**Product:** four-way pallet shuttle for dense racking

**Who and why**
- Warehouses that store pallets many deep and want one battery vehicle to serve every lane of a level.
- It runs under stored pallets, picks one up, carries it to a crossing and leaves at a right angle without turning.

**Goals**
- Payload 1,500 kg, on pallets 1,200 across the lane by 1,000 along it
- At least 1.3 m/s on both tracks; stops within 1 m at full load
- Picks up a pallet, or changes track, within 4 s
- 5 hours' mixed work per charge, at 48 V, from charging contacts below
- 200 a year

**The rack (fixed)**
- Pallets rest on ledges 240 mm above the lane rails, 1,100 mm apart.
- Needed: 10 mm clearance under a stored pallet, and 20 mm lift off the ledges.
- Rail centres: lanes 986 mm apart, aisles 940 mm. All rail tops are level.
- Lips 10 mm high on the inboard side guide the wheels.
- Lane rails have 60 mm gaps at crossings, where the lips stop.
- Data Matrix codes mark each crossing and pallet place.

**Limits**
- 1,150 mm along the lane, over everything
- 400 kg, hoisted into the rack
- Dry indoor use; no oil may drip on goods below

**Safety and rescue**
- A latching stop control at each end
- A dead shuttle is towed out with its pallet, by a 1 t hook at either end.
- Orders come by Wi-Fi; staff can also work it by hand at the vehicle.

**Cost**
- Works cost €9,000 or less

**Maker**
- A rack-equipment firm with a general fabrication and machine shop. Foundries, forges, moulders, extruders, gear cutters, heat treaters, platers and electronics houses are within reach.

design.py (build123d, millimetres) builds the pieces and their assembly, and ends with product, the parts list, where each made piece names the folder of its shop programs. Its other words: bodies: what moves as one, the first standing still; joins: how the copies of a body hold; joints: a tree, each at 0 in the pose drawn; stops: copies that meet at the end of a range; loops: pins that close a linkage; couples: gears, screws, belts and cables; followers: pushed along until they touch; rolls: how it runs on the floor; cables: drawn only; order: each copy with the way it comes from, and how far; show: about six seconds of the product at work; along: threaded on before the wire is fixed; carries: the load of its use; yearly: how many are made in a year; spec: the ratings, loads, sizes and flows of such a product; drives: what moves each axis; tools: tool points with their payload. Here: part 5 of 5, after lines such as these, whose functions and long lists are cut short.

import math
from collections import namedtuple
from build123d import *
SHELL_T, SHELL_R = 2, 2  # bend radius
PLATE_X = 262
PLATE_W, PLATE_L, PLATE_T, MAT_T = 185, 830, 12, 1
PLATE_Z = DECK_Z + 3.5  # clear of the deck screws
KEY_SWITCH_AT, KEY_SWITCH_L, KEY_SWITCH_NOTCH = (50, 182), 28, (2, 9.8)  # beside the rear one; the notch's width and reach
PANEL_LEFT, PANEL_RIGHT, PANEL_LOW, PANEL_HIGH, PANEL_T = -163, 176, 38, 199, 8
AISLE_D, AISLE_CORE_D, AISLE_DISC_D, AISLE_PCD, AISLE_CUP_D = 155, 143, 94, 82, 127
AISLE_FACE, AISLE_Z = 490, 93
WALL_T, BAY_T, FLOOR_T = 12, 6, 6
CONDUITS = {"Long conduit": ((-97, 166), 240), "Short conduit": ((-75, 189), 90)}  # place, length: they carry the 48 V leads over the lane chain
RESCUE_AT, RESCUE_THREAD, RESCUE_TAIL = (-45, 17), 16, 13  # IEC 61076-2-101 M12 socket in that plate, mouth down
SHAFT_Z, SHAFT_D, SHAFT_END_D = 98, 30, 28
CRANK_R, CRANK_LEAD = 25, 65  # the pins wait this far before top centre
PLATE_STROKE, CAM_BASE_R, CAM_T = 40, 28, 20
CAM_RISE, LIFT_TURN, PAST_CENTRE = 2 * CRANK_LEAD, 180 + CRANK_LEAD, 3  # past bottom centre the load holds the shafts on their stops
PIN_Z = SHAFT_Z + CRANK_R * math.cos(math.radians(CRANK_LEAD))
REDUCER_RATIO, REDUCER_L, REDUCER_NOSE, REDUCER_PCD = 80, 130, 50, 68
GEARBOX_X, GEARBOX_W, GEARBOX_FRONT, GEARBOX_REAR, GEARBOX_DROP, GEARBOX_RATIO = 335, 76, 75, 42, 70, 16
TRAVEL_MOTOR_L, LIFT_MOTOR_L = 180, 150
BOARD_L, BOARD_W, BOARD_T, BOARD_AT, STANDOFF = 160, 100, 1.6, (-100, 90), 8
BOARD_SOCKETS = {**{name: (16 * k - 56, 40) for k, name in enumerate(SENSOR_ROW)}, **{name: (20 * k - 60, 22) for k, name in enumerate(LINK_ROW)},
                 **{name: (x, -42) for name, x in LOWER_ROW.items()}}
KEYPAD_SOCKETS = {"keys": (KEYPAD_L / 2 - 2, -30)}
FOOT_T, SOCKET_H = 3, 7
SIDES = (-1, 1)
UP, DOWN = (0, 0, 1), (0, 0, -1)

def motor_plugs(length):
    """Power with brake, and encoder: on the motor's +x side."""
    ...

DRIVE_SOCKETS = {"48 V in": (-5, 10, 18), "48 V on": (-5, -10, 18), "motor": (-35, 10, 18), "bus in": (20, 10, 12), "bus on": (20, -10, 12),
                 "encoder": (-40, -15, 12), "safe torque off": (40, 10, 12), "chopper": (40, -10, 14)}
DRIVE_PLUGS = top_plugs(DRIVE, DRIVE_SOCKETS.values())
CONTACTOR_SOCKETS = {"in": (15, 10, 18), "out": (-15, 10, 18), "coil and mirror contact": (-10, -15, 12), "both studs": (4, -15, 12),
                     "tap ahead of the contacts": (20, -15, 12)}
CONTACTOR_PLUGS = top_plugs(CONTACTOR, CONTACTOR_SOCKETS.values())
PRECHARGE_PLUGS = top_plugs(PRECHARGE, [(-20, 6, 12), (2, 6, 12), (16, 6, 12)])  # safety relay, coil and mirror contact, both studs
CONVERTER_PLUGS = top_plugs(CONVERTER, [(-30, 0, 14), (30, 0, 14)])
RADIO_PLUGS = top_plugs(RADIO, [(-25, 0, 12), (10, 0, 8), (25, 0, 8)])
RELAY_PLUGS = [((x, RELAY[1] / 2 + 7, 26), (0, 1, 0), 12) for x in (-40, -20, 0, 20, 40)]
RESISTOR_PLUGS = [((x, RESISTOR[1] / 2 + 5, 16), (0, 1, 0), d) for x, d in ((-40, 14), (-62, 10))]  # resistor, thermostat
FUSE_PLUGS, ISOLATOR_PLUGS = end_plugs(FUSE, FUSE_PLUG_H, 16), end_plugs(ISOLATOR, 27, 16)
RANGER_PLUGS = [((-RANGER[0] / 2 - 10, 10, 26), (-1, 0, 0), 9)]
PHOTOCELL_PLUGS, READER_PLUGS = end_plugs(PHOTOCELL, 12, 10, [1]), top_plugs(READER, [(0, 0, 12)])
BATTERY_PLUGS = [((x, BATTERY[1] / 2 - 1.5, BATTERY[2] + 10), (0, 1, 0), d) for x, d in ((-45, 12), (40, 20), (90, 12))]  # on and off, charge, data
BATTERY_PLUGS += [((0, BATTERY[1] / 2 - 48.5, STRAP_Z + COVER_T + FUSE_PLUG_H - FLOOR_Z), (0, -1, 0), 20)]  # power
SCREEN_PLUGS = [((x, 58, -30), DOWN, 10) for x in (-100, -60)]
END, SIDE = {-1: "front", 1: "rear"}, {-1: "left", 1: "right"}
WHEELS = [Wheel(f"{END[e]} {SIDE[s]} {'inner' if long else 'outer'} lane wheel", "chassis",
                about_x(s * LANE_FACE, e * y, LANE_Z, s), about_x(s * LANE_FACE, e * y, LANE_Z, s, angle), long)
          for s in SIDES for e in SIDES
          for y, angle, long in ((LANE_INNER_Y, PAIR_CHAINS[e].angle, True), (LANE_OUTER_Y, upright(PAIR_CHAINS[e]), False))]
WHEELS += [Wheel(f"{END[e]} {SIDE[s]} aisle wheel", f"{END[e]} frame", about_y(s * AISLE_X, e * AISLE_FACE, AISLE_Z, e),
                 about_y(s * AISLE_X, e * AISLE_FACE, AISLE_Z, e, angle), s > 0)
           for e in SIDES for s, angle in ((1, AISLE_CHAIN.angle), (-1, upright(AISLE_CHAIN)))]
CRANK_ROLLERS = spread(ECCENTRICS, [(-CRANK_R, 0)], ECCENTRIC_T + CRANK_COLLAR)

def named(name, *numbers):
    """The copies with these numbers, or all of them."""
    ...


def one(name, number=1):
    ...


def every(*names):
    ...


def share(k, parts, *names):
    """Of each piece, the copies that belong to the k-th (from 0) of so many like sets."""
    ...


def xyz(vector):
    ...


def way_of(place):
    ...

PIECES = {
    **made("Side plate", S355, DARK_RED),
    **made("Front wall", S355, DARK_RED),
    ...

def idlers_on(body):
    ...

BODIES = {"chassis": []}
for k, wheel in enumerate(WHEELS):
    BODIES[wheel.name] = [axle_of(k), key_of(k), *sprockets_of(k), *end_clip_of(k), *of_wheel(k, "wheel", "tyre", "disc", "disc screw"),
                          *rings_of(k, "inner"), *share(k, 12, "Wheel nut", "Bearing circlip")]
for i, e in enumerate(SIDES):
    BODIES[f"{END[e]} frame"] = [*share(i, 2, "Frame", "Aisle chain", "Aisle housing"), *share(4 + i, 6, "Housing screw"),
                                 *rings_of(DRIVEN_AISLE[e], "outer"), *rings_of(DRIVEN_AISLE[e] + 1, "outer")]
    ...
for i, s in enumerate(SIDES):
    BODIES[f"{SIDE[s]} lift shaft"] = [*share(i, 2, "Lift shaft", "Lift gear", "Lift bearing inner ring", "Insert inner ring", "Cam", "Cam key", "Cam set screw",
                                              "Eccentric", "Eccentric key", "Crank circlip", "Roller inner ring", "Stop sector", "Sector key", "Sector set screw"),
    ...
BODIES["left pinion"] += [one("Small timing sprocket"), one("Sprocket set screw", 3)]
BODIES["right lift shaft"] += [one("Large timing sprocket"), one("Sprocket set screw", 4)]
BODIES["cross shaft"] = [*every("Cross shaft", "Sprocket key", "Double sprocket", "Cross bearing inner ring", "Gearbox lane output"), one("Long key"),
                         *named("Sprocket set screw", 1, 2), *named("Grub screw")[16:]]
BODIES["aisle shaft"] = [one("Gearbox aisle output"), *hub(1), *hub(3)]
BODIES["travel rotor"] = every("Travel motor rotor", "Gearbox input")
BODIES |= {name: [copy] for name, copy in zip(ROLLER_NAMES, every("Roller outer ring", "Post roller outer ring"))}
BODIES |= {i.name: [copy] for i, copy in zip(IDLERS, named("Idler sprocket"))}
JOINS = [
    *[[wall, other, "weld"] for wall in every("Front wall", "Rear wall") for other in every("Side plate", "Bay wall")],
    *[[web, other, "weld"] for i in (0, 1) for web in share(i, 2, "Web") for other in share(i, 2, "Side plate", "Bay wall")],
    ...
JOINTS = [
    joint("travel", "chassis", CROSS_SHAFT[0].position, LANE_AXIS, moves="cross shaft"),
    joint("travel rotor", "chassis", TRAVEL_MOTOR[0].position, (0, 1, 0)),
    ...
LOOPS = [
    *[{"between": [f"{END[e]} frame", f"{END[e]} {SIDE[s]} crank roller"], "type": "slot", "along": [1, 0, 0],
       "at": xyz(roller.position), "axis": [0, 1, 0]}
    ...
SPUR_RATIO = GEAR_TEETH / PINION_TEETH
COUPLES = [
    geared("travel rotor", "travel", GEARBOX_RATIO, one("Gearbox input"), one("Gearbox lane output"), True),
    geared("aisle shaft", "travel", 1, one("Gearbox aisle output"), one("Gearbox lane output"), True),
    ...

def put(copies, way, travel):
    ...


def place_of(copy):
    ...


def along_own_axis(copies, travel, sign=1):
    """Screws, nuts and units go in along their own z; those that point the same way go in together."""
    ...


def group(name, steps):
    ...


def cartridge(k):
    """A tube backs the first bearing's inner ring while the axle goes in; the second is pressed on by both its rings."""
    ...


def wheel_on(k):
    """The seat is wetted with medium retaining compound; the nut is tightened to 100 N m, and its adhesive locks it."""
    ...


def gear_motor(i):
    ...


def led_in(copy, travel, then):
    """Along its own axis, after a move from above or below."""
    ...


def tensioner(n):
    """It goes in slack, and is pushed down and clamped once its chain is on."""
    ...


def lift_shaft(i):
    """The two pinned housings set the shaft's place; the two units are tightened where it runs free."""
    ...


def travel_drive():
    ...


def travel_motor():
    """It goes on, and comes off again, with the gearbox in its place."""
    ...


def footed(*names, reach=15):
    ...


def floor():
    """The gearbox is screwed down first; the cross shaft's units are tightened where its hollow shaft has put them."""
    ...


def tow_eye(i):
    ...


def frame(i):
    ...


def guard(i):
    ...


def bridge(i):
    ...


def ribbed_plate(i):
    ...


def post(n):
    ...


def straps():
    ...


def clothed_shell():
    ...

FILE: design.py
ORDER = [
    {"put": named("Front wall")}, put(named("Bay wall"), UP, 200), put(one("Rear wall"), (0, 1, 0), 30),
    *[put(share(i, 2, name), (s, 0, 0), 30) for name in ("Web", "Side plate") for i, s in enumerate(SIDES)],
    *[led_in(grommet, 20, UP) for grommet in named("Grommet")], *along_own_axis(every("Small grommet", "Lead grommet", "Power grommet", "Edge trim"), 20),
    *along_own_axis(every(*CONDUITS), 250), *footed("Aisle range finder", reach=45),
    *[step for k in range(8) for step in cartridge(k)], *[step for n in idlers_on("chassis") for step in tensioner(n)],
    *gear_motor(0), {"put": named("Small timing sprocket"), "path": [[0, 35, 0], [0, 0, 200]]},
    *along_own_axis(named("Sprocket set screw", 3), 20), *gear_motor(1),
    *lift_shaft(0), *lift_shaft(1), *travel_drive(), *floor(), *travel_motor(), *tow_eye(0), *tow_eye(1),
    {"put": every("Timing chain", "Front pair chain", "Rear pair chain", "Front lane chain", "Rear lane chain"), "in_place": "wound"},
    *footed("Radio", "Safety relay", "Braking resistor", "Range finder", "Isolator"),
    put(named("Proximity switch", 1, 2), (0, -1, 0), 40), put(named("Proximity nut", 1, 2), (0, -1, 0), 20),
    *[{"put": [nut], "path": [[0, 21, 0], [-s * 20, 0, 0], [0, 0, 150]]} for s, nut in zip(SIDES, named("Proximity nut", 3, 4))],
    put(named("Standoff"), (0, -1, 0), 15), put(one("Controller board"), (0, -1, 0), 15), put(named("Short screw", 2, 3, 4, 5), (0, -1, 0), 15),
    *along_own_axis(every("High saddle", "Flat saddle") + named("Low saddle", 1), 5),
    *frame(0), *frame(1), put(named("Slide rail"), UP, 200), put(named("Rail shim"), UP, 200),
    *[step for name in ("Rail dowel", "Rail screw", "Grease nipple") for step in along_own_axis(named(name), 30)],
    *[step for n, roller in enumerate(CRANK_ROLLERS) for step in (put(share(n, 4, "Roller inner ring", "Roller outer ring"), way_of(roller), 40),
                                                                  put(share(n, 4, "Crank circlip"), way_of(roller), 20))],
    *guard(0), *guard(1), *[step for k in range(12) for step in wheel_on(k)],
    *bridge(0), *bridge(1), *[step for n in range(1, 5) for step in post(n)],
    put(one("Battery"), UP, 200), *straps(), *clothed_shell(),
    group("hatch", [{"put": named("Hatch")}, put(one("Window"), DOWN, 10), put(one("Window frame"), UP, 10)]), put("@hatch", UP, 20),
    put(one("Side cover"), (-1, 0, 0), 20), *along_own_axis(named("Cover screw"), 20),
    *ribbed_plate(0), *ribbed_plate(1), put(named("Plate screw"), UP, 40), put(named("Mat"), UP, 20),
]


# ---- Cables ----
def plug(copy, plugs, number=0):
    """Where a cable ends on this copy, and the way in which it leaves."""
    (point, way), place = plugs[number][:2], place_of(copy)
    at = (place * Pos(point)).position
    return at, (place * Pos(Vector(point) + Vector(way))).position - at


def socket(name):
    return plug(one("Controller board"), [((*BOARD_SOCKETS[name], BOARD_T + SOCKET_H), UP)])


def keypad_socket(name):
    return plug(one("Keypad board"), [((*KEYPAD_SOCKETS[name], BOARD_T + 2.5), (1, 0, 0))])


def drive_plug(number, which):
    return plug(one("Servo drive", number), DRIVE_PLUGS, list(DRIVE_SOCKETS).index(which))


def contactor_plug(which):
    return plug(one("Contactor"), CONTACTOR_PLUGS, list(CONTACTOR_SOCKETS).index(which))


def cable(d, finish, start, end, legs):
    """legs: the straight runs, each an axis and the place where it ends; an axis alone runs to the far plug's place; a comma joins two to a slant."""
    corners = [start[0]]
    for leg in legs.split():
        point = list(corners[-1])
        for axis, place in (("xyz".index(move[0]), move[1:]) for move in leg.split(",")):
            point[axis] = float(place) if place else tuple(end[0])[axis]
        corners.append(Vector(*point))
    corners[-1] = end[0]
    points = [(corners[0], start[1])]
    for before, corner, after in zip(corners, corners[1:], corners[2:]):
        into, onward = (corner - before).normalized(), (after - corner).normalized()
        points += [(corner - into * BEND_DIAMETERS * d, into), (corner + onward * BEND_DIAMETERS * d, onward)]
    points.append((end[0], -end[1]))
    return {"d": d, "finish": finish, "through": [["chassis", xyz(point), xyz(way)] for point, way in points]}


BEND_DIAMETERS = 3.25
POWER, LIFT, TRAVEL = ((d, "#d9641e rubber") for d in (9, 10, 12))
CHOPPER, CHARGE, SIGNAL, THIN, COAX = (8, "red rubber"), (6, "red rubber"), (5, "grey rubber"), (4, "black rubber"), (3, "black rubber")
MOTORS = [(one("Lift motor case"), LIFT_MOTOR_L), (one("Lift motor case", 2), LIFT_MOTOR_L), (one("Travel motor case"), TRAVEL_MOTOR_L)]
MOTOR_POWER, MOTOR_ENCODER = ([plug(copy, [(motor_plugs(length)[k], (1, 0, 0))]) for copy, length in MOTORS] for k in (0, 1))
BATTERY_SWITCH, BATTERY_CHARGE, BATTERY_DATA, BATTERY_POWER = (plug(one("Battery"), BATTERY_PLUGS, k) for k in range(4))
CHARGE_POLES = [(BATTERY_CHARGE[0] + Vector(s * 4, 0, 0), BATTERY_CHARGE[1]) for s in SIDES]
CHARGING_STUD, AERIAL_STUD, PROXIMITY_PLUG = [((0, 0, -FLOOR_T - 6), DOWN)], [((0, 0, -PANEL_T - SHELL_T - 8), DOWN)], [((0, 0, 16), UP)]

RESCUE_PLUG, KEY_SWITCH_PLUG = [((0, 0, RESCUE_TAIL), UP)], [((0, 0, -KEY_SWITCH_L), DOWN)]

# Supply rails
#   48 V, 100 A: battery, 80 A fuse at its terminal, isolator, contactor, then drive to drive; both poles in one flat cable,
#   2 x 10 mm2, 9 x 16. The key switch works the battery's remote input: with the key off, the pack's output is dead.
#   Precharge: the safety relay feeds the precharge unit, which fills the drives' links through 5 ohm across the contactor
#   (11 A, 0.1 s), and feeds the coil once less than 3 V is left across it (75 A). The contactor's mirror contact goes
#   through the unit into the relay's feedback loop, so a welded contactor blocks the next start.
#   24 V, 4 A: converter, fed ahead of the contactor; it goes to the controller board, which passes it on behind its fuse.
#   3.3 V, 0.5 A: converter on the controller board, for its logic and the keypad. The screen gives the USB ports their 5 V.
#   Charging, 54.6 V, 25 A: one lead from each pad under the floor to the battery's charge socket, which its protection
#   keeps dead until a charger answers.
# Motors (each cable: three phases and the two leads of the brake, which the drive switches with 24 V of its own)
#   Left lift: drive 1, 20 A, 40 A peak, 2.5 mm2. Right lift: drive 2, the same. Travel: drive 3, 38 A, 114 A peak, 6 mm2.
#   Each encoder has its own cable to its drive. The braking resistor hangs on the chopper output of drive 3 by 2 x 4 mm2, and
#   is switched on only above 56 V. It then takes 70 A, 3.9 kW; a stop from 1.54 m/s with full load returns 3 kW at first and
#   under 2.2 kJ in all. Its thermostat has an input of the controller, which then stops the shuttle.
#   The bus cable (CAN, quick stop, the safe-torque-off pair and two brake-release pairs) runs from drive to drive; the safety
#   relay feeds it at drive 1, the rescue sockets at drives 2 and 3. With the shuttle dead, 24 V 1 A from outside on a socket's
#   first pair opens the travel brake, which leaves 0.36 kN to tow; on its second pair it opens both lift brakes.
# Stops: the two mushroom buttons latch, and each opens both channels of the safety relay. That calls the
#   drives' quick stop at once (1.6 m/s2: 1 s and 0.75 m with full load), and drops their torque and the contactor after 1.2 s.
#   The controller supplies the relay, enables it and reads it back. There is no fan.
# Sensors, each on its own 24 V input of the controller: two cams, two plates, two rails, two pallets, and six ranges (both ways
#   along the lane, both ways along the aisle, and up at the next pallet in front and behind). The shuttle enters a lane empty
#   only when both plates are seen down.
# RS485: screen and code reader on one port, battery and radio on the other. The six keys have an input each.
# The seven leads to the shell hang in loops of 300, so that they are plugged and unplugged with the shell held above the chassis.
CABLES = [
    cable(*POWER, BATTERY_POWER, plug(one("Fuse holder"), FUSE_PLUGS, 1), "y"),
    cable(*POWER, plug(one("Fuse holder"), FUSE_PLUGS), plug(one("Isolator"), ISOLATOR_PLUGS), "y-97 x-140 x-192,z166 x z50 y z"),
    cable(*POWER, plug(one("Isolator"), ISOLATOR_PLUGS, 1), contactor_plug("in"), "z189 y x z"),
    cable(*POWER, contactor_plug("out"), drive_plug(1, "48 V in"), "z145 x-265 x-225,z100 y z180 x z"),
    cable(*POWER, drive_plug(1, "48 V on"), drive_plug(2, "48 V in"), "z180 x z"),
    cable(*POWER, drive_plug(2, "48 V on"), drive_plug(3, "48 V in"), "z180 x z"),
    cable(*LIFT, drive_plug(1, "motor"), MOTOR_POWER[0], "z185 x y z"),
    cable(*LIFT, drive_plug(2, "motor"), MOTOR_POWER[1], "z185 x60,y112 x y z"),
    cable(*TRAVEL, drive_plug(3, "motor"), MOTOR_POWER[2], "z189 x225 y25 y-48,z y x"),
    cable(*CHOPPER, drive_plug(3, "chopper"), plug(one("Braking resistor"), RESISTOR_PLUGS), "z191 y260,x y z"),
    cable(*CHARGE, CHARGE_POLES[0], plug(one("Charging pad"), CHARGING_STUD), "y z80 x z"),
    cable(*CHARGE, CHARGE_POLES[1], plug(one("Charging pad", 2), CHARGING_STUD), "y z110 z70,x z"),
    cable(*SIGNAL, drive_plug(1, "encoder"), MOTOR_ENCODER[0], "z200 y75 x y z"),
    cable(*SIGNAL, drive_plug(2, "encoder"), MOTOR_ENCODER[1], "z181 y80 x140 y-110 x215 y x z"),
    cable(*SIGNAL, drive_plug(3, "encoder"), MOTOR_ENCODER[2], "z170 x225 z110 y z x"),
    cable(*SIGNAL, contactor_plug("tap ahead of the contacts"), plug(one("Converter"), CONVERTER_PLUGS), "z125 x,y z"),
    cable(*SIGNAL, plug(one("Converter"), CONVERTER_PLUGS, 1), socket("supply"), "z152 x y-368 z y"),
    cable(*THIN, socket("bus"), drive_plug(1, "bus in"), "y-371 x-169 z177 y-205 y-165,z162 y-88 y-63,z177 y109 x y z"),
    cable(*THIN, drive_plug(1, "bus on"), drive_plug(2, "bus in"), "z165 x z"),
    cable(*THIN, drive_plug(2, "bus on"), drive_plug(3, "bus in"), "z165 x z"),
    cable(*THIN, socket("battery"), BATTERY_DATA, "y-372 x-90,z103 x-30 x0,z117 x155 z157 y-181 z y64 x y"),
    cable(*THIN, socket("keys"), keypad_socket("keys"), "y-366 z197 y-472 x-262 z50 x-232 z191 x-190 z,y x"),
    cable(*THIN, socket("screen"), plug(one("Screen case"), SCREEN_PLUGS, 1), "y-368 z204 x-30 y-459 x230 z50 x200 z196 x130 x100,y-432,z x y"),
    cable(*THIN, plug(one("Screen case"), SCREEN_PLUGS), plug(one("USB ports"), [((0, 0, -15), DOWN)]), "y-423 x-70 y-453 z145 x z y"),
    cable(*THIN, socket("radio"), plug(one("Radio"), RADIO_PLUGS), "y-389 z x y"),
    cable(*COAX, plug(one("Radio"), RADIO_PLUGS, 1), plug(one("Aerial"), AERIAL_STUD), "y-387 z194 x100 y-466 x262 z45 x240 z192 x160 z130,x,y-456 z y"),
    cable(*COAX, plug(one("Radio"), RADIO_PLUGS, 2), plug(one("Aerial", 2), AERIAL_STUD), "y-383 z200 y-472 x270 z40 x245 z197 x165 z130,x,y-458 z y"),
    cable(*THIN, socket("relay"), plug(one("Safety relay"), RELAY_PLUGS), "y-367 x20 x,y,z133 z"),
    cable(*THIN, plug(one("Safety relay"), RELAY_PLUGS, 1), plug(one("Stop button contacts", 2), [((0, 0, -28), DOWN)]),
          "z132 x24 z199 x-185 y-461 x-225 z45 x-255 z y-430 x y"),
    cable(*THIN, plug(one("Safety relay"), RELAY_PLUGS, 2), plug(one("Precharge unit"), PRECHARGE_PLUGS), "z122 y-387 x15 y-358 x-166 z150 y x z"),
    cable(*THIN, plug(one("Safety relay"), RELAY_PLUGS, 3), drive_plug(1, "safe torque off"), "z150 x165 y-180 z200 y65 x35 y x z"),
    cable(*THIN, plug(one("Safety relay"), RELAY_PLUGS, 4), plug(one("Stop button contacts"), [((0, 0, -28), DOWN)]),
          "z125 x175 z155 y-140 z200 y180 z165 y372 z50 x140 z195 x y400 y435,z y"),
    cable(*THIN, socket("left cam"), plug(one("Proximity switch"), PROXIMITY_PLUG), "y-383 x y"),
    cable(*THIN, socket("right cam"), plug(one("Proximity switch", 2), PROXIMITY_PLUG), "y-368 x-70 z190 x z y"),
    cable(*THIN, socket("left rail"), plug(one("Rail sensor"), PHOTOCELL_PLUGS), "y-376 z168 x-330 z150,y-350 x-425 z192 x-470 y-160 z165 x,z135 z y"),
    cable(*THIN, socket("right rail"), plug(one("Rail sensor", 2), PHOTOCELL_PLUGS), "y-380 x190 z165 x315 x345,y-350 x425 z192 x470 y-160 z165 x,z135 z y"),
    cable(*THIN, socket("front pallet"), plug(one("Pallet sensor"), PHOTOCELL_PLUGS), "y-381 z189 x-86 y-220 x,z y"),
    cable(*THIN, socket("rear pallet"), plug(one("Pallet sensor", 2), PHOTOCELL_PLUGS), "y-366 z170 x-153 y-176 z200 y64 x y199 z165 y274 z y"),
    cable(*THIN, socket("front range"), plug(one("Range finder"), RANGER_PLUGS), "y-365 z186 x164 x193,z173 x331,y z x"),
    cable(*THIN, socket("rear range"), plug(one("Range finder", 2), RANGER_PLUGS), "y-372 x-43 z180 x-161 y-205 y-165,z162 y-88 y-63,z180 y104 z148 y z174 x-300 x-320,z x"),
    cable(*THIN, socket("front load"), plug(one("Range finder", 3), RANGER_PLUGS), "y-376 x-197 z,y x"),
    cable(*THIN, socket("rear load"), plug(one("Range finder", 4), RANGER_PLUGS), "y-389 z80 x169 z176 y x220,z x"),
    cable(*THIN, socket("left range"), plug(one("Aisle range finder"), RANGER_PLUGS), "y-372 x-185 z193 x-398 x,y z"),
    cable(*THIN, socket("right range"), plug(one("Aisle range finder", 2), RANGER_PLUGS), "y z75 x176 z185 x325 x355,z201 x z"),
    cable(*THIN, socket("reader"), plug(one("Code reader"), READER_PLUGS), "y-387 x-165 z173 y-205 y-165,z157 y-88 y-63,z173 y x z"),
    cable(*THIN, socket("thermostat"), plug(one("Braking resistor"), RESISTOR_PLUGS, 1), "y-385 z90 x160 z176 y z138 x z"),
    cable(*THIN, plug(one("Precharge unit"), PRECHARGE_PLUGS, 1), contactor_plug("coil and mirror contact"), "z122 x z"),
    cable(*THIN, plug(one("Precharge unit"), PRECHARGE_PLUGS, 2), contactor_plug("both studs"), "z122 x z"),
    cable(*THIN, BATTERY_SWITCH, plug(one("Key switch body"), KEY_SWITCH_PLUG), "y275 x-80,y305 y372 z50 x-115 z195 x y400 y435,z y"),
    cable(*THIN, plug(one("Rescue socket"), RESCUE_PLUG), drive_plug(3, "safe torque off"), "z57 y-376,z102 z135 x150 z170 y-180 y-150,z176 y160 x105 x,y z"),
    cable(*THIN, plug(one("Rescue socket", 2), RESCUE_PLUG), drive_plug(2, "safe torque off"), "z140 x-74 z182 y305 x,y275,z172 y z"),
    cable(*THIN, socket("left plate"), plug(one("Proximity switch", 3), PROXIMITY_PLUG), "y-364 z86 x-204 z150 x-231 x,y z"),
    cable(*THIN, socket("right plate"), plug(one("Proximity switch", 4), PROXIMITY_PLUG), "y-378 z74 x194 z150 x221 x,y z"),
]

TRAVEL_TORQUE, LIFT_TORQUE, MOTOR_RPM = 4.8, 2.4, 3000
TRAVEL_EFFICIENCY, LIFT_EFFICIENCY = 0.9, 0.8
PAYLOAD = 1500
TOUCH_DOWN = int(CRANK_LEAD + math.degrees(math.acos((PIN_Z - SHAFT_Z - AISLE_Z + AISLE_D / 2) / CRANK_R)))  # all twelve wheels stand level


def drive(name, motor, number, torque, ratio, efficiency, overload):
    rated = round(torque * ratio * efficiency)
    return {"joint": name, "by": [one(f"{motor} case", number), one(f"{motor} rotor", number)],
            "rated": rated, "peak": overload * rated, "speed": round(MOTOR_RPM * 6 / ratio), "brake": True}


product = {
    "name": "Four-way pallet shuttle",
    "yearly": 200,
    "pieces": PIECES,
    "bodies": BODIES,
    "joins": JOINS,
    "joints": JOINTS,
    "loops": LOOPS,
    "couples": COUPLES,
    "stops": [{"joint": f"{SIDE[s]} lift", "at": LIFT_TURN + PAST_CENTRE, "between": share(i, 2, "Stop sector", "Stop pin")} for i, s in enumerate(SIDES)],
    "followers": [{"joint": f"{SIDE[s]} plate", "between": [one("Post roller outer ring", 1 + 2 * i), one("Cam", 1 + 2 * i)], "toward": -1}
                  for i, s in enumerate(SIDES)],
    "rolls": {"along": [0, 1, 0], "wheels": [[w.name, tyre] for w, tyre in zip(WHEELS, named("Lane tyre"))], "driven_by": WHEELS[0].name},
    # The full load asks of each lift shaft 165 N m at the cams (240 with friction and the pallet off centre) and 230 at the cranks.
    # The drives creep through the last 10 degrees before either stop.
    "drives": [drive("travel", "Travel motor", 1, TRAVEL_TORQUE, GEARBOX_RATIO, TRAVEL_EFFICIENCY, 3),
               *[drive(f"{SIDE[s]} lift", "Lift motor", i + 1, LIFT_TORQUE, REDUCER_RATIO * SPUR_RATIO, LIFT_EFFICIENCY, 2)
                 for i, s in enumerate(SIDES)]],
    "tools": [{"on": mat, "at": [s * PLATE_X, 0, PLATE_Z + PLATE_T + MAT_T], "payload_kg": PAYLOAD / 2} for s, mat in zip(SIDES, named("Mat"))],
    "carries": [{"on": named("Lifting plate"), "newtons": round(PAYLOAD * 9.81)}],
    "spec": {"grams": 320000, "volts": 48,
             "work": [{"drive": "left lift", "by": "motor", "out": "left plate", "travel": PLATE_STROKE, "newtons": round(PAYLOAD / 2 * 9.81),
                       "rated": round(LIFT_TORQUE * REDUCER_RATIO * SPUR_RATIO * LIFT_EFFICIENCY * 1000)}]},
    "cables": CABLES,
    "order": ORDER,
    "show": [{"move": {"travel": travel, "left lift": lift}, "seconds": seconds}
             for travel, lift, seconds in ((540, 0, 1.5), (540, CAM_RISE, 1.2), (0, CAM_RISE, 1.5), (0, TOUCH_DOWN, 0.8), (0, 0, 1.6))],
}
